**Background**

A rental firm hires out crop sprayers to small farms and wants a battery-powered six-rotor spray drone. Hirers are trained for an hour, land hard, fill in a hurry and return the machine dirty. It travels in the firm's vans, between the wheel arches.

The maker moulds plastics and works light metals. Its mould tools take slides only square to one another and have no unscrewing cores. It will build 2,000 a year.

**Goals**

- Carry 10 L (10 kg) of liquid. Spray at least 3 L/min at 3.5 bar, in a band at least 4 m wide from 1.5 m above the crop.
- Hover fully loaded for at least 8 minutes on one charge, with total thrust of at least twice the loaded weight for gusts.
- Pack and unpack by one gloved person in 3 minutes, without tools or loose parts.
- Let the depot replace an arm broken near its rotor with hand tools in 30 minutes.
- Fill from a jug, through an opening at least 75 mm wide whose cap cannot be lost.

**Constraints**

- Packed, with nozzles fitted: at most 1.1 x 1.2 m and 0.7 m high.
- Empty, with batteries: at most 20 kg.
- Power at 44.4 V from two of the firm's 22.2 V, 16 Ah packs in series. Each is 190 x 76 x 65 mm, weighs 1.95 kg and has a QS10-S socket.
- Nothing but the landing gear lower than 70 mm above flat ground.
- A landing on one side's gear alone, at twice the loaded weight, must leave nothing bent or cracked.
- Work at 0 to 40 °C in dust and pesticide mist; the electronics must stay dry.
- Works cost of at most €1,800 without packs.

## Design

**What has to be lifted**

I budget 17 kg empty and 27 kg full, tighter than the brief allows, because the motors decide it. A bought propulsion unit with a 23 inch folding propeller lifts 44 N at its rated 1.1 N m and 117 N at its 3 N m peak. Six at rated torque lift 6 x 44 / 9.81 = 27 kg. At peak they give 702 N against a weight of 265 N, or 2.6 times. The motor drives the propeller directly, on two 10 x 22 x 6 bearings.

Loaded hover takes an estimated 78 A. Using 80% of the charge, that is 16 x 0.8 / 78 x 60 = 9.8 minutes. Hover power goes roughly with one over propeller diameter, so 18 inch propellers would leave about 7.7 minutes and miss the target.

Six 584 mm propellers on a 669 mm radius leave 85 mm between tips.

**Getting 1.43 m of arms between the wheel arches**

With fixed arms the pods alone would span 2 x (669 + 46) = 1,430 mm. The arms must fold.

Folding them down looks compact, but the spray rods hang under two of the motors. With the pivot 474 mm up and the motor 355 mm out, the outer nozzle would end 474 - 355 - 141 = -22 mm, below the ground, and the rods would swing into the tank. So the arms fold sideways, 112° about upright pivots. Each tube snaps into a clip on the next arm's hinge. Folded, the machine measures about 0.94 x 1.05 m with its nozzles, and 595 mm to the top of the antenna.

The price is that one arm cannot open fully past its neighbour's motor. All six are swung halfway first.

**A joint that must not rattle**

Peak thrust puts 117 N x 0.355 m = 42 N m on the fold. If the pivot took this alone, lugs 45 mm apart would each bear 0.92 kN on 6 x 4.6 mm, or 33 MPa, rising and falling with the thrust, and any clearance would rattle.

I put a half-round threaded nose on the inner hinge. The outer hinge nests in it, and a hand-turned sleeve screws over both and seats on a cone. The sleeve's lip stops 2 mm short of the outer hinge, so the cone seats first despite moulding scatter. An O-ring drags in the sleeve against backing off; a vibration test at peak thrust must show that it holds. The sleeve stays on the tube, so nothing gets lost.

**Arms: metal inside, carbon outside**

The inner arm is an octagonal 6063-T6 extrusion, 40 mm across flats, with 1.8 mm walls thickened where screws enter. At the outer hub screw the moment is 117 N x 0.535 m = 63 N m. The plain wall, less the screw holes, has a section modulus of about 2,200 mm³, which gives 29 MPa. Its flats stop it turning, and it is sawn and drilled in a jig, cheaper than a carbon section with bonded fittings.

The outer arm is a bought 30 x 27 mm carbon tube of 66 g; aluminium of that size would weigh 114 g. It fits the propulsion unit's clamp. It is bonded into the outer hinge and crossed by a 4 mm pin, so the joint does not depend on glue alone.

**A hub without 60° slides**

A one-piece hub with six closed sockets needs cores drawn at 60° steps, which the maker's tools cannot do. I split it into a tub with notches open at the top and a ribbed frame over the arms. Both are injection-moulded in PA6-GF30. Each deck has a peg and two M5 screws per arm.

At 2,000 a year moulds pay for the hinges, sleeves, sockets and tees too. Sleeve halves and tee halves are each one shape used twice over. The ASA canopy closes on a foam gasket. Rubber bungs and collars seal the arms. One 4 mm breather, shielded by the fuse holder, serves the barometer.

**The tank and what hangs on it**

Rotational moulding makes the HDPE tank as one shut body with cheap tools. It holds 11.6 L to the brim. Moulded threads would need undercuts, so both necks are turned from HDPE and spin-welded into sawn holes. The filler's bore is 88 mm. The PP caps are moulded plain and threaded on a lathe, for want of unscrewing cores.

The packs lie across the tank's rear deck under the hub, where they balance the liquid in the nose. Two straps hold them.

The pump's suction hose runs through a bought cock with the strainer behind it, hung under the tank by two screws. A strainer in the sump could be cleaned only with the tank empty; clogged, it would keep the pump from emptying it and let up to 10 L of pesticide run over the hands. With the cock shut, about 20 ml runs out of the bowl and the hose.

**Spraying from the widest points**

A boom under the tank would need its own fold. Instead, moulded forks hang under the motors of the two side arms, with the outer nozzles 810 mm from the centre. With 110° fans the band is 2 x (0.81 + 1.5 x tan 55°) = 5.9 m on paper. Four size 02 tips pass about 3.4 L/min at 3.5 bar. The bought diaphragm pump is rated at 5 L/min and 3.5 bar.

**Landing on one skid**

At the brief's 30 kg limit, twice the weight on one skid puts 294 N on each leg. The lever to the socket's mouth is 122 mm, so the 20 x 1.5 mm leg sees 36 N m over 375 mm³, or 95 MPa, against about 170 MPa yield in 6063-T6. The legs lean 18° and bear on the hub through mitred ends. Cross bolts carry the hanging load.

The lowest fitting, the tank's outlet elbow, stands 81 mm up. If the skid foam flattens until the tees touch, 73 mm remains, less the sag of the full tank's floor.

**Current and liquid across the folds**

The QS10 plugs carry 200 A continuously and 400 A for 10 s. Full thrust takes an estimated 330 A for seconds. A 200 A fuse comes first after the plus plug, then a heavy-copper board with a 60 A fuse and a plug for each motor. The 200 A fuse alone would feed 330 A into a shorted arm for half a minute, and the arm's 3.3 mm² leads reach 200 °C in 2 s. The arm's own fuse bears the 330 / 6 = 55 A of full thrust and opens within 1 s at 330 A.

Motor leads run inside the arms, with slack for an estimated 47 mm drawn out by folding. Spray hoses run outside and loop past the joint. A sealed plug on a leg parts the pump from the airframe.

**Building and mending it**

The hub gets its board, then arms and top, then landing gear. The tank is completed on the bench, slides in from the front and takes four bolts. Hinges, tubes, sleeves and motors follow, then spray rods, electronics, canopy and propellers.

To change an outer arm, the depot lifts the canopy and the controller plate, unplugs the motor's power and signal leads, frees the bung and takes out the pivot bolt. The two spray arms also need their hose released.

**Check against the brief**

- 10 L payload: met, 11.6 L to the brim.
- Spray rate and band: 3.4 L/min and 5.9 m calculated; to be tested in the rotors' wash.
- Hover: 9.8 minutes estimated; to be tested.
- Thrust: met, 2.6 times the budgeted loaded weight, and 2.4 times the brief's 30 kg.
- Packing in 3 minutes: no tools or loose parts; time to be tested.
- Arm exchange in 30 minutes: to be tested.
- Filler: met, 88 mm, with a tethered cap.
- Packed size: met, about 0.94 x 1.05 x 0.6 m.
- Empty mass: 17 kg budgeted against 20 kg, not yet shown; the parts' masses must be added up.
- Packs and 44.4 V: met.
- Ground clearance: 81 mm, and 73 mm with the foam flat, both without the tank's sag; to be measured with the tank full at 40 °C. More than 3 mm of sag calls for a shorter sump or elbow.
- One-sided landing: the legs calculate safe; skids, sockets, tees and hub to be tested.
- Heat, dust and mist: to be tested.
- Cost: not costed; quotes and moulding costs have to be set against the €1,800 before release. Bought propulsion units, extruded inner arms, simple mould tools and the rotationally moulded tank serve it.

Some weak spots stay open. Full-load hover uses the motors' whole rated torque; if they overheat in a hover test at 40 °C, a larger propulsion unit is needed. There is no stop button: pulling a supply plug isolates. Disarming from the transmitter stops all six motors; it must come first, so that no hand reaches under turning propellers. Should the transmitter fail, the model shows no other safe way to stop them, so a second, independent cut-off must be added. The arms' fuses are soldered, so a blown one costs a new board. The tank has no drain and must be pumped empty; for a dead pump it needs a drain branch behind the cock. Cleaning the strainer still wets the gloves; whether rinsing the tank first is enough is a question for the firm, not yet answered. The breather must be kept clear. The filler cap hangs on a strap and does not flip open on a hinge.

design.py (build123d, millimetres) builds the pieces and their assembly, and ends with product, the parts list, where each made piece names the folder of its shop programs. Part 1 of 4:

FILE: design.py
"""Six-rotor crop sprayer with a 10 L tank, folded for transport. The nose points to -y."""
import functools
import math

from build123d import *


# Axes
ARMS, ARM_STEP = range(6), 60
ARM_Z = 474  # height of the arms' axes
ROTOR_R = 669  # half the wheelbase
FOLD_X, FOLD_Y, FOLD = 314, -30, 112  # pivot beside the arm's axis, and the angle folded
POD_X = ROTOR_R - FOLD_X
PROP_R, BLADE_X, BLADE_Z = 292, 24, 50
PROP_TURN = (-15, 15, -15, 15, -15, 15)
BLADE_AIM = ((2, -2), (2, -2), (2, -2), (2, -2), (-7, -14), (2, -2))
DRAFT, LEAST_DRAFT, SLIDE_DRAFT, SHUT_OFF = 1, 0.6, 0.52, 3
CORNER_ROUND, ROOT_ROUND = 1.1, 0.8  # inside corners of the nylon mouldings: between walls, and at the roots of ribs

# Hub, from the arms' axes
HUB_SIDE = ((48, -164), (113, -126.5), (135, -65), (166, -31), (166, 31), (135, 65), (113, 126.5), (48, 164))
HUB_R, HUB_TOP, HUB_BOTTOM, HUB_WALL = 166, 28, -30, 3
RIB, RIB_RINGS = 2.4, (82.7, 117, 150)
TOP_GAP = 1  # between the hub's wall and its top, with room for the gate's vestige
CRADLE_Y, ARM_PLAY = 21.5, 0.3  # ribs on both sides of each arm, and the room a side for the extrusion's scatter
ARM_BOLTS, WASHER_D, WASHER_T = (100, 134), 15, 1  # each deck is screwed to the arm's near wall
ARM_PEG_X, ARM_PEG_D, ARM_PEG_H, ARM_PEG_HOLE = 117, 8, 4, 8.2  # a peg on each deck locates the arm and takes the shear
FUSE_Y, FUSE_HOLDER, FUSE_EAR = 122, (68, 22, 22), 17
WELL_R, GROMMET_Y, GROMMET_D = 62, 76, 25
BREATHER_AT, BREATHER_D = (14, 117), 4  # gives the barometer the outside pressure; the fuse holder shields it, and the ribs round it keep splashes from the well
FRONT_LEADS = {"pump": (0, 6, 4), "pulse": (5.5, 3, 2), "meter": (-5.5, 3, 2), "camera": (5.5, -3, 3), "video": (0, -6, 3), "antenna": (-5.5, -3, 3)}  # x, y, diameter
SUPPLY_LEAD_D, SUPPLY_LEAD_X, HARNESS_D, SIGNAL_D = 8.5, 5.3, 8, 2
AERIAL_AT, AERIAL_D, AERIAL_L, SMA_D, SMA_PITCH, SMA_L = (28, 146), 9, 80, 6.35, 0.706, 10  # SMA bulkhead thread, 1/4-36
BOARD_R, BOARD_Z, BOARD_T, BOARD_HOLE = 54, -14, 2, (45, 26)
SOCKET_Y = 8  # motor sockets lie beside the arm bolts
SUPPLY_PADS, SUPPLY_HOLE, OUTPUT_PADS, OUTPUT_PITCH, SOCKET_PINS = (9, 14), 6.6, (9, -22), 5, (38.6, 7.2)
PLATE_SIZE, PLATE_T, PLATE_HOLE = (152, 92), 2, (70, 40)
MODULE_X = 48
GASKET_T, GASKET_W, GASKET_SQUEEZE = 2, 3.2, 0.7

# Canopy: a brim, two tiers and a spine with a valley
CANOPY_WALL, CANOPY_ROUND, CANOPY_LEAN, TIER_LEAN, TIER_BASE = 2, 1.5, 6, 25, 20
CANOPY_Z = HUB_TOP + GASKET_T - GASKET_SQUEEZE
BRIM_DOME = (600, 61)  # radius, crown
TIERS = ((((90, -190), (156, 3), (122, 48), (118, 190)), (520, 68)), (((80, -190), (148, 3), (114, 46), (110, 190)), (440, 77)))
SPINE = ((-180, 45, 47), (-120, 55, 71), (-60, 61, 83), (0, 63, 87), (60, 60, 83), (120, 54, 71), (180, 45, 48))  # y, half width, height
SPINE_VALLEY, SPINE_LEAN, SPINE_LEDGE = 6, 35, (5, 8)  # the ledge along each flank: width, depth under the edge
CANOPY_SCREW_R, CANOPY_SEATS, CANOPY_SEAT_D = 157, (39, 46.5, 46.5, 39, 46.5, 46.5), 7
CANOPY_SLOT = (4.4, 3.4)  # each points to the middle, and takes up the unlike shrinkage of canopy and hub top

# Inner arm, from the hub's axis, and fold joint, along the arm from the pivot
OCT, OCT_CORNER, OCT_WALL = 40, 9, 1.8
LAND_W, LAND_T, ROOF_LAND_W, ROOF_LAND_T = 8, 6, 11.5, 7.5  # the wall is thickened along sides, roof and floor to take threads
INNER_FROM, INNER_TO = 85, 309
ACCESSORY_X = 221
COLLAR_D, COLLAR_T, COLLAR_PLUG, RUBBER_SQUEEZE = 58, 7.5, 2.7, 0.2
RUBBER_GRIP = 0.5  # interference a side of collar and bung with the inner arm
BUNG_L, BUNG_LEAD_IN, BUNG_FLANGE, BUNG_W, BUNG_SIGNAL_Z = 4.5, 1, 2, 30, 7
HINGE_FROM, HINGE_HALF, HINGE_ROOF, HINGE_PLAY, BULKHEAD = -79, 23.6, 23.8, 0.2, 3.5
HINGE_SCREWS = (-67, -35)
FORK_GAP, LUG_R, LUG_ROOF, PIVOT_D, PIVOT_SHOULDER = 20.15, 9, 25.2, 6.03, (6, 50)
TRUSS_X, TRUSS_Y, TRUSS_PITCH, TRUSS_FLOOR = (-25, -3), -21, 10, 23.4  # pockets in the lug plates
CLIP_AT, CLIP_HOLE, HEEL_L, HEEL_Z = (-13, 31), 4.1, 10.5, 8
NOSE_L, NOSE_R, NEST_R = 56, 24, 20
CONE_FROM, CONE_TO, CONE_R = 50, 55, 23.2  # the sleeve seats on this cone and wedges nose and ferrule together
RING_GROOVE, RING_BORE, RING_CORD, RING_SQUEEZE, RING_FLANGE = (66, 70.4), 40, 3.5, 0.5, 22.8  # an O-ring on the ferrule drags in the sleeve
LEAD, RIDGE_H, RIDGE_W, THREAD_PLAY = 12, 2, 4.1, 0.3  # two starts
NOSE_RIDGES = (23, 29, 35)
OUTER_L, OUTER_R, OUTER_RIBS, TONGUE_D = 72, 18, (19, 36, 53), 13
TUBE_D, TUBE_BORE, TUBE_L, BOND_PLAY, SEAT_PLAY = 30, 27, 315, 0.4, 0.1
TUBE_PIN_X, TUBE_PIN = OUTER_RIBS[1], (4, 40)
SLEEVE_L, SLEEVE_R, SLEEVE_LIP = 54, 28.5, 3
LIP_GAP = 2  # between the sleeve's lip and the ferrule, so that the cone seats first
SLEEVE_LOCKED = OUTER_L + LIP_GAP + SLEEVE_LIP - SLEEVE_L
SLEEVE_BACK, SLEEVE_TURN = (130, 157, 50, 4, 8, 155), (-65, -30, 10, -30, 5, 45)
SLEEVE_CLEAR, SLEEVE_RUN = 45, 18  # slid back clear of the nose; the run on the thread
SLEEVE_SCREWS, SLEEVE_SCREW_R, SLEEVE_LUG, SLEEVE_EAR = (14, 40), 30.5, 8, 34
CLIP_T, JAW_WALL, JAW_WRAP, JAW_ROOT = 10, 3.2, 28, (16, 6)

# Propulsion unit, from the rotor's axis at the height of the tube
POD_R, POD_TOP, POD_FLOOR, POD_FOOT = 36, 12, -15, -22
CLAMP_FROM, CLAMP_TO, CLAMP_R = -92, -36, 18.5
CLAMP_SCREWS, CLAMP_SCREW_Y, CLAMP_EAR = (-80, -71), 21.5, 6
LOCATOR_X, LOCATOR_Z, LOCATOR_HOLE = -76, -20.5, 3.05  # a screw under the clamp enters the tube and sets the rotor's axis upright
BELL_D, BELL_FROM, BELL_TOP, ROTOR_TOP = 69.4, 15.5, 37, 40
STATOR_D, STATOR_H, STATOR_Z, BEARING_Z = 62, 15, 17, (14, 26)
PROP_HOLE, PROP_FLANGE, PROP_SCREW_X = (7, 11.5), 2.5, 9
ROOT_T, ROOT_R, PIN_D, SHIM_T, PROP_CAP_T = 7, 9, 6, 0.5, 4
PROP_PITCH, BLADE_CHORD, BLADE_THICK, BLADE_RISE = 223.5, (61, 22), (5, 1.3), 8  # 8.8 inch; at the root and at the tip
BLADE_SHOULDER, BLADE_TIP, BLADE_STOP = 52, 16, 110  # lengths over which the ends round off; swing past straight

# Landing gear
SKID_X, SKID_Z, SKID_L, SKID_D = 250, 20, 464, 18
LEG_Y, LEG_D, LEG_LEAN, GEAR_WALL = 63, 20, 18, 1.5
FOAM_D, FOAM_BORE, FOAM_L = 40, 17, 150
CROSS_Z, CROSS_PAD, CROSS_D = -15, (7, 14.5), 4.2  # a bolt through each collar and its leg carries the hanging load
RAIL_HEX, RAIL_THREAD = 12, 10
TEE_WALL, TEE_L, TEE_BRANCH, TEE_GAP, TEE_SCREW, TEE_BOLTS = 3, 44, 36, 0.4, 17, (0, 26)
SOCKET_L, CLAMP_L, FLANGE_T = 52, 24, 4
SOCKET_HOLES = ((-18, -19), (-18, 19), (4, -19), (4, 19))
EAR_X, EAR_Y, SLIT = 19, 4.8, 1.6
SOCKET_PINCH, CLAMP_PINCH = (-46, -30), (-18,)

# Tank
TANK_WALL, TANK_ROUND, HOLLOW_ROUND = 3, 10, 3
TANK_DECK, TANK_FLOOR, TANK_BELT = 275, 150, (208, 236)
TANK_SIDE = ((58, -250), (146, -168), (163, -120), (163, 100), (116, 178), (60, 205))
TANK_SLOPES = ((50, 45), (48, 55), (42, 55), (42, 55), (25, 50), (20, 50), (20, 50))  # of each facet, above and below the belt
NOSE_SIDE, NOSE_BELT = ((30, -286), (52, -277), (66, -245), (68, -150)), 234
NECK_AT, NECK_TILT, NECK_D, NECK_H, NECK_BORE = (0, -223, 269), 15, 104, 24, 88
SUMP_Y, SUMP_D, SUMP_H, SUMP_BORE = -20, 40, 28, 24
LEDGE_Z, LEDGE_X, LEDGE_Y, TANK_BOLT_X = 226, 136, (-85, 220), 147  # the ledges run out at the rear, so that the tank slides off its clamps
CHANNEL_Y, CHANNEL_W, CHANNEL_DEPTH = -6, 56, 8
GROOVE_X, GROOVE_W, GROOVE_Y, GROOVE_DEPTH = 48, 10, (-105, 45), 11
INSERT_D, INSERT_L, INSERT_FLANGE = 7, 10, 2
PACK, PACK_Y, PACK_STRAP_X, PACK_SOCKET_Z = (190, 65, 76), 122, 55, 25
TRAY_SIZE, TRAY_HOLE, TRAY_T, PACK_PAD, PACK_PAD_T = (196, 134), (80, 30), 2, (190, 128), 4
DIVIDER, PACK_GAP = (176, 64), 4
SPARE_INSERTS = ((-112, -68), (112, -68), (-45, -150), (45, -150))
PUMP_Y, PUMP_HOLE, PUMP_DROP = 85, (31, 30), 30
PUMP_HOLE_D, PUMP_WASHER_T, METER_SLOT = 5.6, 1.6, (6.5, 4.5)  # wide holes under heavy washers, and slots, take up the scatter of the tank's inserts
METER_AT, METER_HOLE_X, SPLIT_AT = (50, -35), 19, (0, -150)
STRAINER_AT = (-64, -50)  # between its two screws
CAP_D, CAP_H, CAP_WALL = 120, 24, 2.5
SEAL_T, CAP_SQUEEZE, OUTLET_SQUEEZE = 3, 1, 0.4
CAP_LEAD, NECK_RIDGE, GROOVE_TOOL, NECK_THREAD = 5, 2.7, 2.65, 20  # square thread of both necks
NECK_PILOT, NECK_CHAMFER, NECK_TAPER = 2, 2.5, 0.4  # pilot, chamfer and a tapered crest start the cap
CAP_PLAY, CAP_RELIEF, CAP_UNDERCUT, CAP_TURNS = 0.5, 6.3, 0.2, 3.5  # the play leaves 1.8 to 2.2 of flank
RUN_OUT = NECK_RIDGE + CAP_UNDERCUT  # a thread's ends are chamfered at 45 degrees to below its root, so that they leave no feather
NECK_FLANGE, NECK_SPIGOT, SUMP_FLANGE, SUMP_SPIGOT, PLINTH_R = (106, 2), 92, (46, 3), 29, 57  # both necks are spun into holes in the tank
OUTLET_H, OUTLET_BOSS, WING_R = 21, 7, 35
VENT_D, VENT_HOLE, TETHER_T, TETHER_W, TETHER_Y, TETHER_RING = 26, 2, 1.5, 15, -58, 101
VENT_STEM, VENT_SHOULDER, VENT_BOSS, VALVE_THREAD, TETHER_SEAT, TETHER_EYE, TETHER_PLAY = 9, 11, 5, 10, 2.2, 11.8, 0.3
STRAP_W, STRAP_T = 22, 1.2

# Nozzle forks, under the motors of two opposite arms
SPRAY_ARMS = (0, 3)
FORK_HOLE_X, FORK_HOLE_D, FORK_FLANGE, FORK_SHOULDER, ROOT_PAD, ROOT_PAD_T = 16, 5.4, 6, 10, (48, 24), 5
FORK_POCKET, FORK_POCKET_DEPTH = (7.5, 6.5), 4.8  # cores out the flange over the stem
FORK_STEM, FORK_SPAN, FORK_DROP, FORK_T, EYE_D, EYE_BORE, EYE_H = 150, 141, 204, 18, 23, 16.3, 14
NOZZLE_L, NOZZLE_SHANK, NOZZLE_FLATS, HOSE_D, HOSE_TEE_LUG = 58, 5, 14, 8, 12
TIE_W, TIE_T, ARM_TIE_X, TUBE_TIE_X, LEG_TIE_Z = 3.6, 1.1, 195, POD_X + CLAMP_FROM + 1, 372
VALVE_TURN = (-90, -90, 90, 90)  # either way that the flats allow, the fan lies along the arm, across the track

# Camera and antenna
CAMERA_TILT, CAMERA_DEPTH, LAMP_X, LAMP_Z, LAMP_D = 10, 28, 34, 14, 20
BRACKET_T, BRACKET_W, BRACKET_HOLE_X, BRACKET_BOLT_Z = 2, 44, 14, -16
MAST_ARM, MAST_D, MAST_FOOT, ANTENNA_TOP, ANTENNA_D, ANTENNA_H = 3, 8, 42, 595, 64, 16
MAST_SEAT, MAST_BOSS, MAST_FROM, MAST_SCREW_Z, ANTENNA_BOSS = 8.1, 14, 21, 34, 11  # a cross screw at each end clocks the compass

UP, DOWN = (Align.CENTER, Align.CENTER, Align.MIN), (Align.CENTER, Align.CENTER, Align.MAX)
CUT, KEEP = Mode.SUBTRACT, Mode.INTERSECT
X, Y, Z = Vector(1, 0, 0), Vector(0, 1, 0), Vector(0, 0, 1)
SIDES = OUTSIDE, INSIDE = (1, -1)


def tan(angle):
    return math.tan(math.radians(angle))


def polar(r, angle):
    return r * math.cos(math.radians(angle)), r * math.sin(math.radians(angle))


def corners(x, y):
    return [(-x, -y), (x, -y), (x, y), (-x, y)]


def oblong(x0, x1, y0, y1):
    return [(x0, y0), (x1, y0), (x1, y1), (x0, y1)]


def both_sides(side):
    """A whole outline from its right half, which is listed from front to rear."""
    return [*side, *((-x, y) for x, y in reversed(side))]


def inset(points, by):
    """An outline with every edge moved inward."""
    ring = [Vector(*p) for p in points]
    sense = math.copysign(1, sum(a.cross(b).Z for a, b in zip(ring, ring[1:] + ring[:1])))
    normals = [Z.cross(b - a).normalized() * sense for a, b in zip(ring, ring[1:] + ring[:1])]
    moved = [p + (m + n) * (by / (1 + m.dot(n))) for p, m, n in zip(ring, normals[-1:] + normals, normals)]
    return [(p.X, p.Y) for p in moved]


def octagon(play=0.0):
    a, b = OCT / 2, OCT / 2 - OCT_CORNER
    return inset([(a, -b), (a, b), (b, a), (-b, a), (-a, b), (-a, -b), (-b, -a), (b, -a)], -play)


def level(z):
    return Plane.XY.offset(z)


def across(x):
    return Plane.YZ.offset(x)


def prism(points, plane, height, draft=0.0):
    """An outline extruded from its plane; it narrows by the draft as it goes."""
    ends = [(points, 0), (inset(points, abs(height) * tan(draft)), height)]
    low, high = ([plane.from_local_coords((u, v, w)) for u, v in outline] for outline, w in ends)
    sides = [[a, b, d, c] for a, b, c, d in zip(low, low[1:] + low[:1], high, high[1:] + high[:1])]
    return Solid(Shell([Face(Wire.make_polygon(side)) for side in (low, high, *sides)])).fix()


def pad(points, plane, height, draft=0.0, mode=Mode.ADD):
    add(prism(points, plane, height, draft), mode=mode)


def parted(points, plane, height, draft=DRAFT):
    """An outline extruded to both sides of a parting plane, with draft each way."""
    return prism(points, plane, height, draft).fuse(prism(points, plane, -height, draft)).clean()


def peg(at, way, d, length, draft=0.0):
    """A round boss, pin or hole."""
    plane = Plane(Vector(*at), z_dir=way)
    return Solid.make_cone(d / 2, d / 2 - length * tan(draft), length, plane) if draft else Solid.make_cylinder(d / 2, length, plane)


def turned(profile, axis=Axis.Z, mode=Mode.ADD):
    """Revolves (radius, height) about Z, or (x, radius) about X; a third number rounds that corner."""
    with BuildSketch(Plane.XZ if axis == Axis.Z else Plane.XY, mode=Mode.PRIVATE) as section:
        Polygon(*(corner[:2] for corner in profile), align=None)
        for u, v, radius in (corner for corner in profile if len(corner) == 3):
            fillet(section.vertices().sort_by_distance((u, v, 0))[0], radius)
    revolve(section.sketch.faces(), axis, mode=mode)


def washer(outer, inner, thick):
    with BuildPart() as ring:
        Cylinder(outer / 2, thick, align=UP)
        Cylinder(inner / 2, thick, align=UP, mode=CUT)
    return ring.part


def rib(a, b, z, height, turn=0, thick=RIB):
    """A drafted rib from a to b, standing on the level z."""
    a, b = (Vector(*p).rotate(Axis.Z, turn) for p in (a, b))
    plane = Plane(a + Z * z, x_dir=b - a, z_dir=Z)
    return prism(oblong(0, (b - a).length, -thick / 2, thick / 2), plane, height, LEAST_DRAFT)


def creases(part, sense=INSIDE):
    """The edges at which two faces meet in a sharp inside or outside corner."""
    sides = {}
    for face in part.faces():
        for edge in face.edges():
            sides.setdefault(edge, []).append((face.normal_at(edge @ 0.5), edge % 0.5))
    return ShapeList(edge for edge, ((a, along), *others) in sides.items() for b, _ in others if sense * a.cross(b).dot(along) > 0 and a.get_angle(b) > 25)


def coved(room, mouth, radius):
    """A room that is open at the plane mouth, with its corners and its floor rounded."""
    room = room.solid()
    return room.fillet(radius, [edge for edge in creases(room, OUTSIDE) if abs(mouth.to_local_coords(edge @ 0.5).Z) > 0.1])


def recess(points, plane, depth, radius, draft=DRAFT):
    return coved(prism(points, plane, depth, draft), plane, radius)


def ridges(start, root, crest, lead, width, turns, flank=30):
    """A right-hand thread about Z, in half turns; it starts on +x at the height start."""
    foot = root + math.copysign(0.3, root - crest)
    wide, narrow = width / 2 + 0.3 * tan(flank), width / 2 - abs(root - crest) * tan(flank)
    section = Face(Wire.make_polygon([(foot, 0, start - wide), (crest, 0, start - narrow), (crest, 0, start + narrow), (foot, 0, start + wide)]))
    half = Solid.sweep(section, Wire([Edge.make_helix(lead, lead / 2, root, center=(0, 0, start))]), is_frenet=True)
    return [Pos(0, 0, k * lead / 2) * Rot(0, 0, 180 * k) * half for k in range(round(2 * turns))]


def lock_ridge(x, root, crest):
    """Half a turn of the fold's lock thread about X, centred on +y at x."""
    return ridges(x - LEAD / 4, root, crest, LEAD, RIDGE_W, 0.5)[0].moved(Plane((0, 0, 0), x_dir=-Z, z_dir=X).location)


def square_groove(start, mouth, floor):
    return ridges(start, mouth, floor, CAP_LEAD, GROOVE_TOOL, 4, 0)


def cap_radii(d):
    """Crest and root of the thread in the cap for a neck of that diameter."""
    return d / 2 + CAP_PLAY - NECK_RIDGE, d / 2 + CAP_PLAY


def cap_groove_start(top):
    """Height of a cap's groove on +x, for a neck that ends at the height top; the cap's thread bears up on the neck's."""
    return top - NECK_THREAD - CAP_LEAD + GROOVE_TOOL - 0.08


def cap_groove(d, top):
    return square_groove(cap_groove_start(top), *cap_radii(d))


def leg_x(z):
    return SKID_X - (z - SKID_Z) * tan(LEG_LEAN)


def up_leg(z):
    """Length along a leg from the skid's axis to the height z."""
    return (z - SKID_Z) / math.cos(math.radians(LEG_LEAN))


HUB_OUTLINE = both_sides(HUB_SIDE)
LEG_TOP = ARM_Z + HUB_BOTTOM
SOCKET_SCREWS = [(s * (leg_x(LEG_TOP) + x), s * (leg + y)) for s in SIDES for leg in (-LEG_Y, LEG_Y) for x, y in SOCKET_HOLES]
NOSE_FACE = Plane((0, HUB_SIDE[0][1], HUB_TOP), x_dir=X, z_dir=(-Y).rotate(Axis.X, DRAFT))  # the hub's front wall
BRACKET_BOLTS = [NOSE_FACE.from_local_coords((s * BRACKET_HOLE_X, BRACKET_BOLT_Z - HUB_TOP, 0)) for s in SIDES]
FOLDED = Pos(0, FOLD_Y) * Rot(0, 0, -FOLD) * Pos(0, -FOLD_Y)
NEIGHBOUR = Pos(-FOLD_X, 0) * Rot(0, 0, ARM_STEP) * Pos(FOLD_X, 0) * FOLDED  # the next arm's tube, seen from a hinge
CLIP_REACH = -(NEIGHBOUR.inverse() * Pos(*CLIP_AT)).position.Y
CLIP_TURN = ARM_STEP - FOLD + 90
NECK, SUMP = Pos(*NECK_AT) * Rot(NECK_TILT, 0, 0), Pos(0, SUMP_Y, TANK_FLOOR) * Rot(180, 0, 0)
TRAY_HOLES = [(x, PACK_Y + y) for x, y in corners(*TRAY_HOLE)]
PUMP_HOLES = [(x, PUMP_Y + y) for x, y in corners(*PUMP_HOLE)]
METER_HOLES = [(METER_AT[0] + s * METER_HOLE_X, METER_AT[1]) for s in SIDES]
STRAINER_HOLES = [(STRAINER_AT[0], STRAINER_AT[1] + s * METER_HOLE_X) for s in SIDES]
LEDGE_HOLES = [(s * TANK_BOLT_X, s * y) for s in SIDES for y in (-LEG_Y, LEG_Y)]
TANK_INSERTS = [*(((x, y, LEDGE_Z), -Z) for x, y in LEDGE_HOLES), *(((x, y, TANK_FLOOR), -Z) for x, y in (*PUMP_HOLES, *METER_HOLES, *STRAINER_HOLES, SPLIT_AT)),
                *(((x, y, TANK_DECK), Z) for x, y in (*TRAY_HOLES, *SPARE_INSERTS))]
CLAMP_Z = LEDGE_Z - INSERT_FLANGE
CAP_Z = NECK_H + SEAL_T - CAP_SQUEEZE + CAP_WALL - CAP_H
CAP_TOP = CAP_Z + CAP_H
FUSE_SCREWS = [(0, FUSE_Y + s * FUSE_EAR) for s in SIDES]
ANTENNA_Z = ANTENNA_TOP - ANTENNA_H - ARM_Z
MAST_L = ANTENNA_Z + 2 - MAST_FROM
MAST_SCREWS = (MAST_SCREW_Z, ANTENNA_Z - ANTENNA_BOSS / 2)
AERIALS = [(s * AERIAL_AT[0], AERIAL_AT[1]) for s in SIDES]
COLLAR_X = HUB_R - HUB_TOP * tan(DRAFT) - RUBBER_SQUEEZE
COLLAR_BACK = Plane((0, 0, 0), x_dir=Y, z_dir=X.rotate(Axis.Y, DRAFT))  # leans with the hub's wall


# Hub and canopy

def hub_ribs(z, height):
    """The web that both hub halves share: cradles along each arm, two rings, and a spoke between the arms."""
    inner, middle, _ = RIB_RINGS
    ribs = []
    for turn in range(0, 360, ARM_STEP):
        ribs.append(rib((inner / math.cos(math.radians(30)) - 1, 0), (HUB_R + 5, 0), z, height, turn + 30))
        for s in SIDES:
            ribs.append(rib((inner, s * CRADLE_Y), (HUB_R + 5, s * CRADLE_Y), z, height, turn))
            ribs.append(rib((inner, s * 16), (inner, s * (inner * tan(30) + 0.3)), z, height, turn))
            ribs.append(rib((middle, s * CRADLE_Y), (middle, s * (middle * tan(30) + 0.3)), z, height, turn))
    return ribs


def cross_ribs(z, height, rings):
    return [rib((x, -CRADLE_Y), (x, CRADLE_Y), z, height, ARM_STEP * k) for k in ARMS for x in rings]


def arm_seats(way):
    """In the deck on that side of the arms: a cored peg and two screw holes for each."""
    at = [Vector(*polar(ARM_PEG_X, ARM_STEP * k)) + way * OCT / 2 for k in ARMS]
    add([peg(p, -way, ARM_PEG_D, ARM_PEG_H - 0.8, LEAST_DRAFT) for p in at])
    add([peg(p - way * (ARM_PEG_H - 0.8), -way, ARM_PEG_D - 0.1, 0.8, 35) for p in at])  # lead-in
    add([peg(p - way * ARM_PEG_H, way, 3.6, ARM_PEG_H, DRAFT) for p in at], mode=CUT)
    add([peg(Vector(*polar(x, ARM_STEP * k)) + way * OCT / 2, way, 5.5, HUB_WALL) for k in ARMS for x in ARM_BOLTS], mode=CUT)


def arm_slot(grow=0.0):
    """The notch for an arm in the hub's wall; it widens to the rim, so that the mould's halves shut on a slope."""
    a, b = OCT / 2 + ARM_PLAY + grow, OCT / 2 - OCT_CORNER
    return both_sides([(b + ARM_PLAY, -OCT / 2), (a, -b), (a + (b + HUB_TOP) * tan(SHUT_OFF), HUB_TOP)])


def hub_body():
    return prism(HUB_OUTLINE, level(HUB_TOP), HUB_BOTTOM - HUB_TOP, DRAFT)


def make_hub(machined=True):
    """The lower hub: a tub with a cradle for each arm, ribbed on both faces."""
    deck, under = -OCT / 2, -OCT / 2 - HUB_WALL
    with BuildPart() as hub:
        add(hub_body())
        pad(inset(HUB_OUTLINE, HUB_WALL), level(HUB_TOP), deck - HUB_TOP, DRAFT, CUT)
        pad(inset(HUB_OUTLINE, HUB_WALL + 0.7), level(HUB_BOTTOM), under - HUB_BOTTOM, DRAFT, CUT)
        add(hub_ribs(deck, -deck - 1))
        add(hub_ribs(under, HUB_BOTTOM - under) + cross_ribs(under, HUB_BOTTOM - under, RIB_RINGS))
        add(hub_body(), mode=KEEP)
        for z, way, high in ((under, -Z, under - HUB_BOTTOM), (deck, Z, 6)):  # bosses for leg sockets and fuse holder
            add([Pos(x, y, z) * Rot(0, 0, 90) * peg((0, 0, 0), way, 8.6, high, DRAFT) for x, y in SOCKET_SCREWS + FUSE_SCREWS])
        add([peg((x, y, deck), Z, 6.4, BOARD_Z - deck, DRAFT) for x, y in corners(*BOARD_HOLE)])  # bosses for the board
        add([peg((x, y, under), -Z, 6.4, 1.5, DRAFT) for x, y in corners(*BOARD_HOLE)])
        fillet([edge for edge in creases(hub.part) if not under - 0.1 < edge.center().Z < deck + 0.1], CORNER_ROUND)
        fillet(creases(hub.part), ROOT_ROUND)
        add([prism(arm_slot(), across(HUB_R - 6), 8).rotate(Axis.Z, ARM_STEP * k) for k in ARMS], mode=CUT)
        add([peg((x, y, HUB_BOTTOM), Z, 3.5, 14, LEAST_DRAFT) for x, y in SOCKET_SCREWS + FUSE_SCREWS], mode=CUT)
        add([peg((x, y, BOARD_Z), -Z, 2.35, 8.5) for x, y in corners(*BOARD_HOLE)], mode=CUT)
        arm_seats(-Z)
        add([peg((x, y, under), Z, 6.5, HUB_WALL) for x, y in AERIALS], mode=CUT)
        add([peg((0, s * GROMMET_Y, under), Z, GROMMET_D, HUB_WALL) for s in SIDES], mode=CUT)
        add(peg((*BREATHER_AT, under), Z, BREATHER_D, HUB_WALL), mode=CUT)
        if machined:
            add([peg(at + NOSE_FACE.z_dir, -NOSE_FACE.z_dir, 3.4, 6) for at in BRACKET_BOLTS], mode=CUT)
    return hub.part


def make_hub_top():
    """The ribbed frame over the six arms, pegged and screwed to each"""
    deck, over = OCT / 2, OCT / 2 + HUB_WALL
    rim = inset(HUB_OUTLINE, HUB_WALL + TOP_GAP)
    well = [polar(WELL_R / math.cos(math.radians(30)), 30 + ARM_STEP * k) for k in ARMS]
    posts = [(*polar(CANOPY_SCREW_R, ARM_STEP * k), CANOPY_SEATS[k] - CANOPY_WALL) for k in ARMS]
    with BuildPart() as top:
        pad(rim, level(deck), HUB_TOP - deck, DRAFT)
        pad(inset(rim, 2.2), level(HUB_TOP), over - HUB_TOP, DRAFT, CUT)
        add(hub_ribs(over, HUB_TOP - over) + cross_ribs(over, HUB_TOP - over, RIB_RINGS[:2]))
        pad(rim, level(deck), HUB_TOP - deck, DRAFT, KEEP)
        add([rib((RIB_RINGS[0], s * CRADLE_Y), (HUB_R - 8, s * CRADLE_Y), deck, 1 - deck, ARM_STEP * k) for k in ARMS for s in SIDES])
        pad(well, level(deck), HUB_WALL, mode=CUT)
        fillet(creases(top.part).filter_by_position(Axis.Z, over + 1, HUB_TOP), CORNER_ROUND)
        add([peg((CANOPY_SCREW_R, 0, over), Z, 8.4, posts[k][2] - over, LEAST_DRAFT).rotate(Axis.Z, ARM_STEP * k) for k in ARMS])  # posts for the canopy
        add([peg((x, y, over), Z, 6.4, HUB_TOP - over, DRAFT) for x, y in corners(*PLATE_HOLE)])
        fillet(creases(top.part).filter_by_position(Axis.Z, deck - 1, over + 0.1), ROOT_ROUND)
        add([peg(at, -Z, 4, 5) for at in posts], mode=CUT)
        add([peg(at, -Z, 3.4, at[2] - over, LEAST_DRAFT) for at in posts], mode=CUT)
        add([peg((x, y, deck), Z, 2.35, HUB_TOP - deck) for x, y in corners(*PLATE_HOLE)], mode=CUT)
        arm_seats(Z)
    return top.part


@functools.cache
def canopy_body(wall):
    """The canopy's outside, or with a wall the room under it."""
    def dome(radius, crown):
        return Solid.make_sphere(radius - wall).rotate(Axis.X, 90).rotate(Axis.Y, 90).moved(Pos(0, 0, crown - radius))

    def spine_section(y, half, high):
        half, high = half - wall * 0.5, high - wall * 1.04
        ledge, under = SPINE_LEDGE
        flank = [(half + out + drop * tan(SPINE_LEAN), high - drop) for out, drop in ((ledge, high - TIER_BASE), (ledge, under + 1), (0, under), (0, 0))]
        return Wire.make_polygon([(x, y, z) for x, z in (*((-x, z) for x, z in flank), (0, high - SPINE_VALLEY), *reversed(flank))])

    skirt = prism(inset(HUB_OUTLINE, wall), level(CANOPY_Z), 70, CANOPY_LEAN)
    tiers = [prism(inset(both_sides(side), wall * 1.1), level(TIER_BASE), 70, TIER_LEAN) & dome(*crown) for side, crown in TIERS]
    layers = [skirt & dome(*BRIM_DOME), *tiers, Solid.make_loft([spine_section(*row) for row in SPINE])]
    with BuildPart() as body:
        if wall:
            add([coved(layer & skirt, level(CANOPY_Z), CANOPY_ROUND) for layer in layers])
        else:
            add(layers)
            add(skirt, mode=KEEP)
            fillet(creases(body.part), CANOPY_ROUND)
    return body.part


def canopy_slots():
    with BuildPart() as slots:
        for k in ARMS:
            with BuildSketch(level(CANOPY_SEATS[k])), Locations(polar(CANOPY_SCREW_R, ARM_STEP * k)):
                SlotOverall(*CANOPY_SLOT, rotation=ARM_STEP * k)
        extrude(amount=-CANOPY_WALL)
    return slots.solids()


def make_canopy():
    """A faceted shell: brim, two tiers and a spine with a valley and a ledge along each flank."""
    seats = [(*polar(CANOPY_SCREW_R, ARM_STEP * k), CANOPY_SEATS[k]) for k in ARMS]
    with BuildPart() as room:
        add(canopy_body(CANOPY_WALL))
        add([peg((x, y, z - CANOPY_WALL), Z, 9.6, 8, -10) for x, y, z in seats], mode=CUT)
    with BuildPart() as canopy:
        add(canopy_body(0))
        add(room.part, mode=CUT)
        add([peg(at, Z, CANOPY_SEAT_D, 8, -10) for at in seats], mode=CUT)  # level seats for the six screws
        add(canopy_slots(), mode=CUT)
    return canopy.part


def gasket_face():
    with BuildSketch() as ring:
        Polygon(*HUB_OUTLINE, align=None)
        Polygon(*inset(HUB_OUTLINE, GASKET_W), align=None, mode=CUT)
    return ring.sketch


def make_canopy_gasket():
    """Self-adhesive closed-cell foam that keeps spray out at the rim"""
    with BuildPart() as gasket:
        extrude(gasket_face(), GASKET_T)
    return gasket.part


def make_power_board():
    """Spreads the packs' current to the six arms, the pump and the power module; varnished against spray"""
    with BuildPart() as board:
        with BuildSketch():
            RegularPolygon(BOARD_R, 6, major_radius=False, rotation=30)
            with Locations(*corners(*BOARD_HOLE)):
                Circle(1.6, mode=CUT)
            with Locations(*((s * SUPPLY_PADS[0], SUPPLY_PADS[1]) for s in SIDES)):
                Circle(SUPPLY_HOLE / 2, mode=CUT)
            with Locations(*((s * OUTPUT_PADS[0] + side * OUTPUT_PITCH / 2, OUTPUT_PADS[1]) for s in SIDES for side in SIDES)):
                Circle(0.9, mode=CUT)
            with PolarLocations(SOCKET_PINS[0], len(ARMS)), Locations(*((0, SOCKET_Y + s * SOCKET_PINS[1] / 2) for s in SIDES)):
                Circle(1.35, mode=CUT)
        extrude(amount=BOARD_T)
    return board.part


def make_controller_plate():
    """Lies over the hub's well and carries the electronics"""
    with BuildPart() as plate:
        with BuildSketch():
            RectangleRounded(*PLATE_SIZE, 6)
            with Locations(*corners(*PLATE_HOLE)):
                Circle(1.7, mode=CUT)
            with Locations(*corners(MODULE_X - 4, PLATE_HOLE[1] - 3)):
                SlotOverall(28, 6, mode=CUT)  # for cable ties
        extrude(amount=PLATE_T)
    return plate.part


# Arms

def arm_hollow():
    a, (_, b) = OCT / 2 - OCT_WALL, octagon(-OCT_WALL)[1]
    side, roof = ([(a, -b), (a, -w / 2 - 1), (OCT / 2 - t, 0.5 - w / 2), (OCT / 2 - t, w / 2 - 0.5), (a, w / 2 + 1), (a, b)] for w, t in ((LAND_W, LAND_T), (ROOF_LAND_W, ROOF_LAND_T)))
    return [tuple(Vector(*p).rotate(Axis.Z, 90 * k))[:2] for k, flat in enumerate((side, roof, side, roof)) for p in flat]


def make_inner_arm():
    """Octagonal extrusion, pegged and screwed to both decks of the hub."""
    with BuildPart() as arm:
        pad(octagon(), across(INNER_FROM), INNER_TO - INNER_FROM)
        pad(arm_hollow(), across(INNER_FROM), INNER_TO - INNER_FROM, mode=CUT)
        add([peg((x, 0, -OCT), Z, 5, 2 * OCT) for x in ARM_BOLTS], mode=CUT)  # M5
        add(peg((ARM_PEG_X, 0, -OCT), Z, ARM_PEG_HOLE, 2 * OCT), mode=CUT)
        add([peg((FOLD_X + x, 0, 0), way, 4, OCT) for x in HINGE_SCREWS for way in (Y, -Y, Z)], mode=CUT)  # M4
        add([peg((ACCESSORY_X, 0, 0), way, 3, OCT) for way in (Y, -Y)], mode=CUT)  # M3
    return arm.part


def make_root_collar():
    """Stretched on the arm and pressed on the hub's wall; a plug on its back fills the notch over the arm, up to the canopy's gasket."""
    r = COLLAR_D / 2
    with BuildPart() as plug:
        pad(arm_slot(RUBBER_SQUEEZE), across(-COLLAR_PLUG), COLLAR_PLUG + 1)
        split(bisect_by=COLLAR_BACK, keep=Keep.BOTTOM)
        split(bisect_by=level(OCT / 2 - OCT_CORNER - 1))
    with BuildPart() as collar:
        turned([(-1, 0), (-1, r), (3.5, r - 0.2), (COLLAR_T - 1, r - 2.5), (COLLAR_T, r - 4), (COLLAR_T, 0)], Axis.X)
        split(bisect_by=COLLAR_BACK)
        add(plug.part)
        pad(octagon(-RUBBER_GRIP), across(-COLLAR_PLUG), COLLAR_PLUG + COLLAR_T, mode=CUT)
    return collar.part


PLUG_Z = BOARD_Z + BOARD_T + 4.3


def make_arm_bung():
    """Seals the arm's inner end and, squeezed in it, grips the harness; the fold's pull seats its flange."""
    outline, straight = inset(arm_hollow(), -RUBBER_GRIP), BUNG_L - BUNG_LEAD_IN
    with BuildPart() as bung:
        pad(octagon(-0.4), across(0), -BUNG_FLANGE)
        pad(corners(BUNG_W / 2, OCT), across(0), -BUNG_FLANGE, mode=KEEP)
        pad(outline, across(0), straight)
        pad(outline, across(straight), BUNG_LEAD_IN, 45)
        add([peg((-BUNG_FLANGE, SOCKET_Y, z), X, d, BUNG_FLANGE + BUNG_L) for z, d in ((PLUG_Z + 1, HARNESS_D), (BUNG_SIGNAL_Z, SIGNAL_D))], mode=CUT)
    return bung.part


def hinge_socket():
    """The drafted room for the inner arm, less a straight land under each row of screws."""
    land = prism(oblong(OCT / 2 + HINGE_PLAY, OCT, -LAND_W / 2, LAND_W / 2), across(-BULKHEAD), HINGE_SCREWS[0] - 5 + BULKHEAD)
    room = coved(prism(octagon(HINGE_PLAY + 0.02), across(-BULKHEAD), HINGE_FROM + BULKHEAD, -SLIDE_DRAFT), across(HINGE_FROM), ROOT_ROUND)
    return room.cut(*(land.rotate(Axis.X, turn) for turn in range(0, 360, 90)))


def make_inner_hinge(machined=True):
    """Socket for the inner arm, with the pivot's fork, the clip's lugs and a threaded half-round nose."""
    half, flat, reach = HINGE_HALF, 11.5, 42
    edge = LUG_ROOF - reach * tan(LEAST_DRAFT)
    quarter = [(half, flat), (flat, HINGE_ROOF - flat * tan(LEAST_DRAFT)), (0, HINGE_ROOF)]
    upper = [*quarter, *((-y, z) for y, z in quarter[1::-1])]
    plate = [(reach, FORK_GAP + 0.3), (reach, edge), (0, LUG_ROOF), (-reach, edge), (-reach, FORK_GAP + 0.3), (-flat, FORK_GAP - 0.02), (flat, FORK_GAP - 0.02)]
    with BuildPart() as lugs:
        with BuildSketch():
            Polygon((-27, 0), (-25, -32), (-1, FOLD_Y - LUG_R + 0.06), (LUG_R - 0.03, FOLD_Y - 0.5), (LUG_R + 0.5, 0), (-2, 0),
                    (-2.4, 20), (CLIP_AT[0] + 6.5, CLIP_AT[1] + 2.5), (CLIP_AT[0] - 6.5, CLIP_AT[1] + 2.5), (-26.5, 20), align=None)
            with Locations((0, FOLD_Y)):
                Circle(LUG_R)
            with Locations(CLIP_AT):
                Circle(7)
        extrude(amount=reach, both=True)
        add([prism([(y, s * z) for y, z in plate], across(-reach), 2 * reach) for s in SIDES], mode=KEEP)
    with BuildPart() as thread:
        add([lock_ridge(x, NOSE_R, NOSE_R + RIDGE_H) for x in NOSE_RIDGES])
        pad(oblong(0, NOSE_L, 0.2 - NOSE_R, NOSE_R - 0.2), Plane.XZ, -reach, DRAFT, KEEP)  # flats at the parting
    with BuildPart() as hinge:
        pad([*upper, *((y, -z) for y, z in reversed(upper))], across(HINGE_FROM), -HINGE_FROM)
        turned([(HINGE_FROM, 0), (HINGE_FROM, 29), (-5, 29), (0, NOSE_R), (0, 0)], Axis.X, KEEP)
        pad([(0, NEST_R), (-0.5, -half - 1), (1, -half - 1), (1, NEST_R)], level(-reach), 2 * reach, mode=CUT)  # draft on the end face
        with BuildPart(mode=Mode.PRIVATE) as nose:
            turned([(-2, NEST_R + 0.1), (-2, NOSE_R - 0.01), (CONE_FROM, NOSE_R - 0.01), (CONE_TO, CONE_R - 0.01), (NOSE_L, NEST_R + 0.1)], Axis.X)
            split(bisect_by=Plane.XZ, keep=Keep.BOTTOM)
        add([nose.part, lugs.part])
        add(thread.part)
        add([prism(oblong(x, x + 2.4, -FORK_GAP - 1, FORK_GAP + 1), Plane.XZ.offset(flat), deep - flat, LEAST_DRAFT) for x, deep in ((-24.5, 32), (-18.5, 33.5), (-12.5, 35))])
        add(peg((0, FOLD_Y, 0.1 - FORK_GAP), Z, TONGUE_D + 0.6, 2 * FORK_GAP - 0.2), mode=CUT)
        add(hinge_socket(), mode=CUT)
        cells = [[(TRUSS_X[k % 2], TRUSS_Y + k * TRUSS_PITCH), (TRUSS_X[1 - k % 2], TRUSS_Y + (k + 1) * TRUSS_PITCH), (TRUSS_X[k % 2], TRUSS_Y + (k + 2) * TRUSS_PITCH)] for k in range(3)]
        add([recess(inset(cell, 1), level(s * (TRUSS_FLOOR + 3)), -s * 3, ROOT_ROUND, 3) for cell in cells for s in SIDES], mode=CUT)
        add(peg((-BULKHEAD, 0, 0), X, TUBE_BORE, BULKHEAD, DRAFT), mode=CUT)  # for the harness
        add([peg((x, 0, 0), way, 4.5, reach) for x in HINGE_SCREWS for way in (Y, -Y)], mode=CUT)
        if machined:
            add([peg((x, 0, 0), Z, 4.5, reach) for x in HINGE_SCREWS], mode=CUT)
            add([peg((0, FOLD_Y, -reach), Z, PIVOT_D, 2 * reach), peg((*CLIP_AT, -reach), Z, CLIP_HOLE, 2 * reach)], mode=CUT)
    return hinge.part


def tube_seat():
    """The drafted room for the tube and its glue, less six straight lands that centre it, with a lead-in."""
    depth = OUTER_L - BULKHEAD
    land = prism(oblong((TUBE_D + SEAT_PLAY) / 2, TUBE_D, -2, 2), across(BULKHEAD), depth)
    room = peg((BULKHEAD, 0, 0), X, TUBE_D + BOND_PLAY, depth, -SLIDE_DRAFT).cut(*(land.rotate(Axis.X, turn) for turn in range(30, 360, 60)))
    return room.fuse(peg((OUTER_L, 0, 0), -X, TUBE_D + 2, 2, 30))


def make_outer_hinge(machined=True):
    """Ribbed ferrule, bonded and pinned to the carbon tube: the low side nests in the nose, the high side fills the sleeve."""
    tongue, tall = FORK_GAP - 0.15, NOSE_R + 2
    (near, far), floor = RING_GROOVE, CONE_R - RING_CORD + RING_SQUEEZE
    root, flange, rim = ((near - 2.55 + (r - OUTER_R) * tan(3), r) for r in (OUTER_R, RING_FLANGE, 2 * tall))  # on the collar's flank
    with BuildPart() as envelope:
        add(peg((0, 0, 0), X, 2 * NEST_R, OUTER_L))
        with BuildPart(mode=Mode.PRIVATE) as high:
            turned([(8, 0), (8, NEST_R - 1), (17, NOSE_R), (CONE_FROM, NOSE_R), (CONE_TO, CONE_R), (near, RING_FLANGE - 0.3), (near, 0)], Axis.X)
            add(parted(oblong(-5, OUTER_L + 5, -40, 0.2), Plane.XY, tall, LEAST_DRAFT), mode=KEEP)
        add(high.part)
    with BuildPart() as hinge:
        turned([(0, 0), (0, OUTER_R), root, rim, (near, rim[1]), (near, 0)], Axis.X)
        add([parted(oblong(x - 1.3, x + 1.3, -tall, tall), Plane.XY, tall, LEAST_DRAFT) for x in OUTER_RIBS])
        add(parted(oblong(-1, BULKHEAD, -tall, tall), Plane.XY, tall, LEAST_DRAFT))
        add([parted(oblong(1, near - 1, y0, y1), Plane.XY, tall, LEAST_DRAFT) for y0, y1 in ((-2.4, 0.2), (-13.5, -11), (10, 12.5))])
        pad(oblong(1, near - 1, -tall, tall), level(-1.2), 2.4)
        pad(corners(tall - 1, tall - 1), across(0), near - 1, mode=KEEP)
        fillet([edge for edge in creases(hinge.part) if math.hypot(edge.center().X - TUBE_PIN_X, edge.center().Z) > TUBE_PIN[0]], ROOT_ROUND)  # not where the pin passes
        add(envelope.part, mode=KEEP)
        add(peg((TUBE_PIN_X, 0.5 - NEST_R, 0), Y, 8, 2 * NEST_R - 1))
        turned([(root[0], 0), root, flange, (near - 0.15, RING_FLANGE), (near, floor, ROOT_ROUND), (far, floor, ROOT_ROUND),
                (far + 0.15, RING_FLANGE), (OUTER_L - 0.5, RING_FLANGE), (OUTER_L, RING_FLANGE - 0.8), (OUTER_L, 0)], Axis.X)  # collar with the O-ring's groove
        add(parted(oblong(0, BULKHEAD, FOLD_Y, -6), Plane.XY, tongue, LEAST_DRAFT))  # web to the pivot
        add(parted([(1.2, FOLD_Y - 1.2), (19.5, -12.9), (19.5, -11.8), (15.8, -11.8), (-1.2, FOLD_Y + 1.2)], Plane.XY, tongue - 0.6, LEAST_DRAFT))  # brace
        add([peg((0, FOLD_Y, 0), way, TONGUE_D, tongue, LEAST_DRAFT) for way in (Z, -Z)])
        pad([(2, FOLD_Y - 5), (17, -NOSE_R + 0.5), (17, -OUTER_R + 1), (2, -OUTER_R + 1)], level(-1.2), 2.4)  # gusset
        add(tube_seat(), mode=CUT)
        if machined:
            add(peg((TUBE_PIN_X, -tall, 0), Y, TUBE_PIN[0], 2 * tall), mode=CUT)
        add(peg((BULKHEAD, 0, 0), -X, TUBE_BORE, BULKHEAD, DRAFT), mode=CUT)
        add([peg((0, FOLD_Y, 0), way, *((PIVOT_D, tall) if machined else (5.2, tall, -LEAST_DRAFT))) for way in (Z, -Z)], mode=CUT)
    return hinge.part


def make_sleeve_half():
    """Two of these, screwed together, are the nut that locks the fold."""
    bore, lip, (first, last) = NOSE_R + RIDGE_H + THREAD_PLAY, SLEEVE_L - SLEEVE_LIP, SLEEVE_SCREWS
    grooves = [p for x in range(12, 45, 6) for p in ((x - 1.2, SLEEVE_R), (x, SLEEVE_R - 0.3), (x + 1.2, SLEEVE_R))]
    with BuildPart() as thread:
        add([lock_ridge(x + LEAD / 4 - SLEEVE_LOCKED, bore, bore - RIDGE_H) for x in NOSE_RIDGES])
        pad(oblong(0.5, lip, -40, 40), Plane.XZ.offset(-6), -40, mode=KEEP)  # the thread stops short of the joint face
    with BuildPart() as half:
        turned([(0, bore + 0.5), (0.4, SLEEVE_R), *grooves, (SLEEVE_L - 0.8, SLEEVE_R, 4.5), (SLEEVE_L, TUBE_D / 2 + 0.15),
                (lip, TUBE_D / 2 + 0.15), (lip - 0.01, NEST_R), (lip - 0.5, CONE_R + 0.02, ROOT_ROUND), (CONE_TO - SLEEVE_LOCKED, CONE_R + 0.02),
                (CONE_FROM - SLEEVE_LOCKED - 1, NOSE_R + 0.18), (25, NOSE_R + 0.18), (23, bore, ROOT_ROUND), (0.6, bore)], Axis.X)
        split(bisect_by=Plane.XZ, keep=Keep.BOTTOM)
        for s in SIDES:
            pad(oblong(first - 5, last + 5, s * (bore + 0.3), s * SLEEVE_EAR), Plane.XZ, -SLEEVE_LUG, 3)
            add(recess(oblong(first + 4, last - 4, s * (SLEEVE_R - 0.5), s * (SLEEVE_EAR - 2.2)), Plane.XZ, 2.2 - SLEEVE_LUG, ROOT_ROUND), mode=CUT)
        add(thread.part)
        add(recess(oblong(last - 5, last + 4, -CONE_R - 2, -CONE_R - 4.2), Plane.XZ, -5.5, ROOT_ROUND), mode=CUT)  # cores the thick place
        for x in SLEEVE_SCREWS:
            add([peg((x, 0, SLEEVE_SCREW_R), Y, 3.1, 3), peg((x, 3, SLEEVE_SCREW_R), Y, 5.9, SLEEVE_LUG, -DRAFT), peg((x, 0, -SLEEVE_SCREW_R), Y, 2.35, SLEEVE_LUG - 1)], mode=CUT)
            pad(oblong(x - 2.7, x + 2.7, SLEEVE_SCREW_R, SLEEVE_EAR + 1), Plane.XZ.offset(-3), -SLEEVE_LUG, -DRAFT, CUT)
    return half.part

def make_arm_clip():
    """A ribbed bracket whose jaw snaps on the next arm's folded tube; two heels lie on the hinge's wall and keep it from turning."""
    r, high, t = TUBE_D / 2, FORK_GAP, CLIP_T / 2
    jaw = Plane((CLIP_REACH, 0, 0), x_dir=X, z_dir=Y)
    lip_x, lip_z = polar(r + 0.1, 90 - JAW_WRAP)
    wall = CLIP_AT[1] - HINGE_HALF - 0.02
    back, toe = -wall / polar(1, CLIP_TURN)[1], Vector(HEEL_L, -wall).rotate(Axis.Z, -CLIP_TURN)
    heel = prism([(back, 0), (toe.X, toe.Y), (toe.X + 0.7, toe.Y + 0.7), (4.8, 0), (0, 4.5), (back + 0.5, 2)], level(-high), 2 * high)
    with BuildPart() as clip:
        add(parted([(0, -high), (30, -high), (CLIP_REACH - JAW_ROOT[0], -JAW_ROOT[1]), (CLIP_REACH - JAW_ROOT[0], JAW_ROOT[1]), (30, high), (0, high)], Plane.XZ, t))
        add([peg((0, 0, 0), way, CLIP_T + 1, high) for way in (Z, -Z)])
        add(parted(oblong(-10, CLIP_REACH + r, -high, high), Plane.XZ, t + 1, LEAST_DRAFT), mode=KEEP)
        add([heel & parted(oblong(-20, 20, s * HEEL_Z - 1.5, s * HEEL_Z + 1.5), Plane.XZ, 15, LEAST_DRAFT) for s in SIDES])
        cells = [[(x, s), (x + 11.8, s), (x + 11.8, s * far), (x, s * near)] for x, near, far in ((5, 17.5, 17.5), (18.5, 17.5, 17), (32, 16.5, 10.5), (45.5, 9.5, 4)) for s in SIDES]
        add([prism(cell, Plane.XZ.offset(s * t), -s * (t - 1.2), DRAFT) for cell in cells for s in SIDES], mode=CUT)
        add([peg(jaw.origin, way, 2 * (r + JAW_WALL), t, DRAFT) for way in (Y, -Y)])
        add([peg(jaw.origin, way, TUBE_D + 0.2, t + 1, -LEAST_DRAFT) for way in (Y, -Y)], mode=CUT)
        lip = [(0, 5), (lip_x, lip_z), (lip_x + 2.2, lip_z + 1), (lip_x + 2.4, r + 6), (2 * r, r + 6)]
        add(parted([*((x, -z) for x, z in lip), *reversed(lip)], jaw, t + 1, -DRAFT), mode=CUT)
        add(peg((0, 0, -high), Z, CLIP_HOLE, 2 * high), mode=CUT)
    return clip.part


# Landing gear

def tube(d, length):
    return washer(d, d - 2 * GEAR_WALL, length)


LEG_FOOT = SKID_D / 2
LEG_L = up_leg(LEG_TOP) - LEG_FOOT
LEG_HOLES = [up_leg(z) + CROSS_Z - LEG_FOOT for z in (CLAMP_Z, LEG_TOP)]
LEG_TEE_HOLE, SKID_HOLES = TEE_BOLTS[1] - LEG_FOOT, [SKID_L / 2 + s * LEG_Y for s in SIDES]
RAIL_L = 2 * (LEG_Y - CROSS_PAD[1]) - 0.1
FLANGE = Plane((0, 0, 0), x_dir=X.rotate(Axis.Y, LEG_LEAN), z_dir=Z.rotate(Axis.Y, LEG_LEAN))  # level, seen from a leg


def make_leg():
    with BuildPart() as leg:
        add(tube(LEG_D, LEG_L + LEG_D))
        split(bisect_by=Plane((0, 0, LEG_L), z_dir=FLANGE.z_dir), keep=Keep.BOTTOM)  # mitred to bear on the hub
        add([peg((0, -LEG_D, z), Y, CROSS_D, 2 * LEG_D) for z in LEG_HOLES], mode=CUT)
        add(peg((-LEG_D, 0, LEG_TEE_HOLE), X, CROSS_D, 2 * LEG_D), mode=CUT)
    return leg.part


def make_skid():
    with BuildPart() as skid:
        add(tube(SKID_D, SKID_L))
        add([peg((-SKID_D, 0, z), X, CROSS_D, 2 * SKID_D) for z in SKID_HOLES], mode=CUT)
    return skid.part


def make_rail():
    """Hexagon bar between two tank clamps; their cross bolts screw into its ends."""
    with BuildPart() as rail:
        with BuildSketch():
            RegularPolygon(RAIL_HEX / 2, 6, major_radius=False)
        extrude(amount=RAIL_L)
        for d, deep in ((4, RAIL_THREAD), (3.3, RAIL_THREAD + 3)):  # M4
            add([peg((0, 0, 0), Z, d, deep), peg((0, 0, RAIL_L), -Z, d, deep)], mode=CUT)
    return rail.part


def make_skid_foam():
    return washer(FOAM_D, FOAM_BORE, FOAM_L)


def make_skid_tee():
    """Half of the clamp for a skid and a leg; a screw from each side draws the gap shut, and a bolt goes through each tube."""
    a, b, end = SKID_D / 2, LEG_D / 2, TEE_L / 2
    with BuildPart() as half:
        turned([(-end, 0), (-end, a), (0.8 - end, a + TEE_WALL), (end - 0.8, a + TEE_WALL), (end, a), (end, 0)], Axis.X)
        turned([(0, 0), (b + TEE_WALL, 0), (b + TEE_WALL, TEE_BRANCH - 0.8), (b, TEE_BRANCH), (0, TEE_BRANCH)])
        pad([(-end + 1, 3), (end - 1, 3), (end - 1, TEE_SCREW + 2), (b, TEE_BRANCH - 4), (-b, TEE_BRANCH - 4), (1 - end, TEE_SCREW + 2)], Plane.XZ, -3, DRAFT)
        add([peg((s * TEE_SCREW, 0, TEE_SCREW), Y, 7.4, high, DRAFT) for s, high in ((1, 5), (-1, 10))])
        add([peg((0, 0, z), Y, 9.6, CROSS_PAD[1], DRAFT) for z in TEE_BOLTS])
        add([peg((-end, 0, 0), X, SKID_D, TEE_L), peg((0, 0, 0), Z, LEG_D, TEE_BRANCH)], mode=CUT)
        split(bisect_by=Plane.XZ.offset(-TEE_GAP), keep=Keep.BOTTOM)
        add([peg((TEE_SCREW, 0, TEE_SCREW), Y, 3.1, 5), peg((-TEE_SCREW, 0, TEE_SCREW), Y, 2.35, 8.8)], mode=CUT)
        add([peg((0, 0, z), Y, CROSS_D, CROSS_PAD[1]) for z in TEE_BOLTS], mode=CUT)
    return half.part


def leg_fitting(flange, length, pinches, holes, webs, machined):
    """A slit collar on a leg, along Z, under a flange that lies level."""
    r, pad_z = LEG_D / 2 + 3.5, CROSS_Z - 8
    with BuildPart() as plate:
        pad(flange, level(20), -40, DRAFT)
        split(bisect_by=FLANGE.offset(-FLANGE_T))
    with BuildPart() as fitting:
        add(peg((0, 0, -length), Z, 2 * r, length + 10, -LEAST_DRAFT))
        pad(oblong(0, EAR_X + 4, 0.25 - EAR_Y, EAR_Y - 0.25), level(-length), length + 10, -LEAST_DRAFT)
        pad(corners(CROSS_PAD[0], CROSS_PAD[1] - 0.1), level(pad_z), 10 - pad_z, -LEAST_DRAFT)  # flats for the cross bolt
        add([plate.part, *webs])
        split(bisect_by=FLANGE, keep=Keep.BOTTOM)
        pad(oblong(0, EAR_X + 10, -SLIT / 2 - 0.2, SLIT / 2 + 0.2), level(-length), length + 10, LEAST_DRAFT, CUT)
        if machined:
            add(peg((0, 0, -length), Z, LEG_D + 1.2, 1, 45), mode=CUT)  # lead-in
            add([peg((0, 0, -length), Z, LEG_D, length + 10), *(peg((EAR_X, -10, z), Y, 3.4, 20) for z in pinches)], mode=CUT)
            add(peg((0, -LEG_D, CROSS_Z), Y, CROSS_D, 2 * LEG_D), mode=CUT)
            add([peg(FLANGE.from_local_coords((x, y, 0)), -FLANGE.z_dir, d, FLANGE_T + 1) for x, y, d in holes], mode=CUT)
        else:
            add(peg((0, 0, -length), Z, LEG_D - 0.5, length + 10, LEAST_DRAFT), mode=CUT)
    return fitting.part


def make_leg_socket(machined=True):
    flange = [(-24, -25), (9, -25), (17, -12), (17, 12), (9, 25), (-24, 25)]
    return leg_fitting(flange, SOCKET_L, SOCKET_PINCH, [(x, y, 4.5) for x, y in SOCKET_HOLES], [], machined)


TAB_X, TAB_HOLE, TAB_WASHER_T = TANK_BOLT_X - leg_x(CLAMP_Z), 5.5, 1.6  # the wide hole takes up the tank's shrinkage


def make_tank_clamp(machined=True):
    tip = TAB_X - 7
    flange = [(tip, -13), (-9, -16), (9, -16), (12, -9), (12, 9), (9, 16), (-9, 16), (tip, 13)]
    slope = [prism(oblong(tip, 0, s * 9.4, s * 11.8), level(-CLAMP_L), CLAMP_L + 15, -LEAST_DRAFT) for s in SIDES]
    side = prism([(tip + 1, 15), (tip + 1, 8), (-6, 2 - CLAMP_L), (-1, 2 - CLAMP_L), (-1, 15)], Plane.XZ.offset(-20), 40)
    return leg_fitting(flange, CLAMP_L, CLAMP_PINCH, [(TAB_X, 0, TAB_HOLE)], [web & side for web in slope], machined)


# Tank

def facet(a, b, z, lean, depth):
    """Trims the part at the edge a-b on the level z, by a plane that leans in from upright; depth moves it inward."""
    along = Vector(*b) - Vector(*a)
    normal = along.cross(Z).normalized() * math.cos(math.radians(lean)) + Z * math.sin(math.radians(lean))
    split(bisect_by=Plane(Vector(*a, z) - normal * depth, z_dir=normal), keep=Keep.BOTTOM)


def tank_plinth(wall):
    """The tilted seat of the filler neck, or with a wall the room in it."""
    r = PLINTH_R - wall
    with BuildPart() as plinth:
        turned([(0, -16), (r + 4, -16), (r, -wall, 4 - wall), (0, -wall)])
    return plinth.part


@functools.cache
def tank_body(wall):
    """The tank's outside, or with a wall the room in it: a faceted hull and a nose with rounded edges, a seat for the filler, ledges for the clamps, blind pockets round the inserts."""
    belt, nose_outline = both_sides(TANK_SIDE), both_sides(NOSE_SIDE)
    slopes = [*TANK_SLOPES[1:], *TANK_SLOPES[-2:0:-1], TANK_SLOPES[0]]
    neck = Plane(NECK)
    with BuildPart() as hull:
        pad(inset(belt, TANK_ROUND), level(TANK_FLOOR + TANK_ROUND), TANK_DECK - TANK_FLOOR - 2 * TANK_ROUND)
        for a, b, (above, below) in zip(belt, belt[1:] + belt[:1], slopes):
            facet(a, b, TANK_BELT[1], above, TANK_ROUND)
            facet(a, b, TANK_BELT[0], -below, TANK_ROUND)
        split(bisect_by=neck.offset(-TANK_ROUND - 1), keep=Keep.BOTTOM)
        offset(amount=TANK_ROUND - wall, kind=Kind.ARC)
    with BuildPart() as nose:
        pad(inset(nose_outline, TANK_ROUND), level(TANK_FLOOR + 25), TANK_DECK - TANK_FLOOR - 26 - TANK_ROUND)
        split(bisect_by=neck.offset(-TANK_ROUND - 0.5), keep=Keep.BOTTOM)
        facet(nose_outline[-1], nose_outline[0], NOSE_BELT, -50, TANK_ROUND)
        offset(amount=TANK_ROUND - wall, kind=Kind.ARC)
    floor, r = TANK_DECK - CHANNEL_DEPTH, HOLLOW_ROUND
    channel = [(CHANNEL_Y + s * (CHANNEL_W / 2 + out), floor + up) for s, out, up in ((-1, 20, 16), (-1, -12, 0), (1, -12, 0), (1, 20, 16))]
    grooves = [prism(oblong(s * GROOVE_X - GROOVE_W / 2, s * GROOVE_X + GROOVE_W / 2, *GROOVE_Y), level(TANK_DECK - GROOVE_DEPTH + r), 12, -45) for s in SIDES]
    ledges = [prism(inset(oblong(*LEDGE_Y, TANK_FLOOR - 20, LEDGE_Z), r), across(s * (LEDGE_X + r)), s * 50) for s in SIDES]
    with BuildPart() as pocket:
        Cylinder(INSERT_D / 2 + wall, INSERT_L - INSERT_FLANGE + wall, align=DOWN)
        if wall:
            fillet(pocket.edges().sort_by(Axis.Z)[0], wall)
    with BuildPart() as body:
        add(hull.part)
        for hollows in ([prism(inset(channel, r), across(-200), 400)], grooves + ledges):
            add([hollow.offset_3d(None, r + wall, kind=Kind.ARC) for hollow in hollows], mode=CUT)
            fillet(body.edges(Select.NEW), 2 * r - wall)
        add([nose.part, NECK * tank_plinth(wall)])
        add([Plane(at, z_dir=way) * pocket.part for at, way in TANK_INSERTS], mode=CUT)
    return body.part
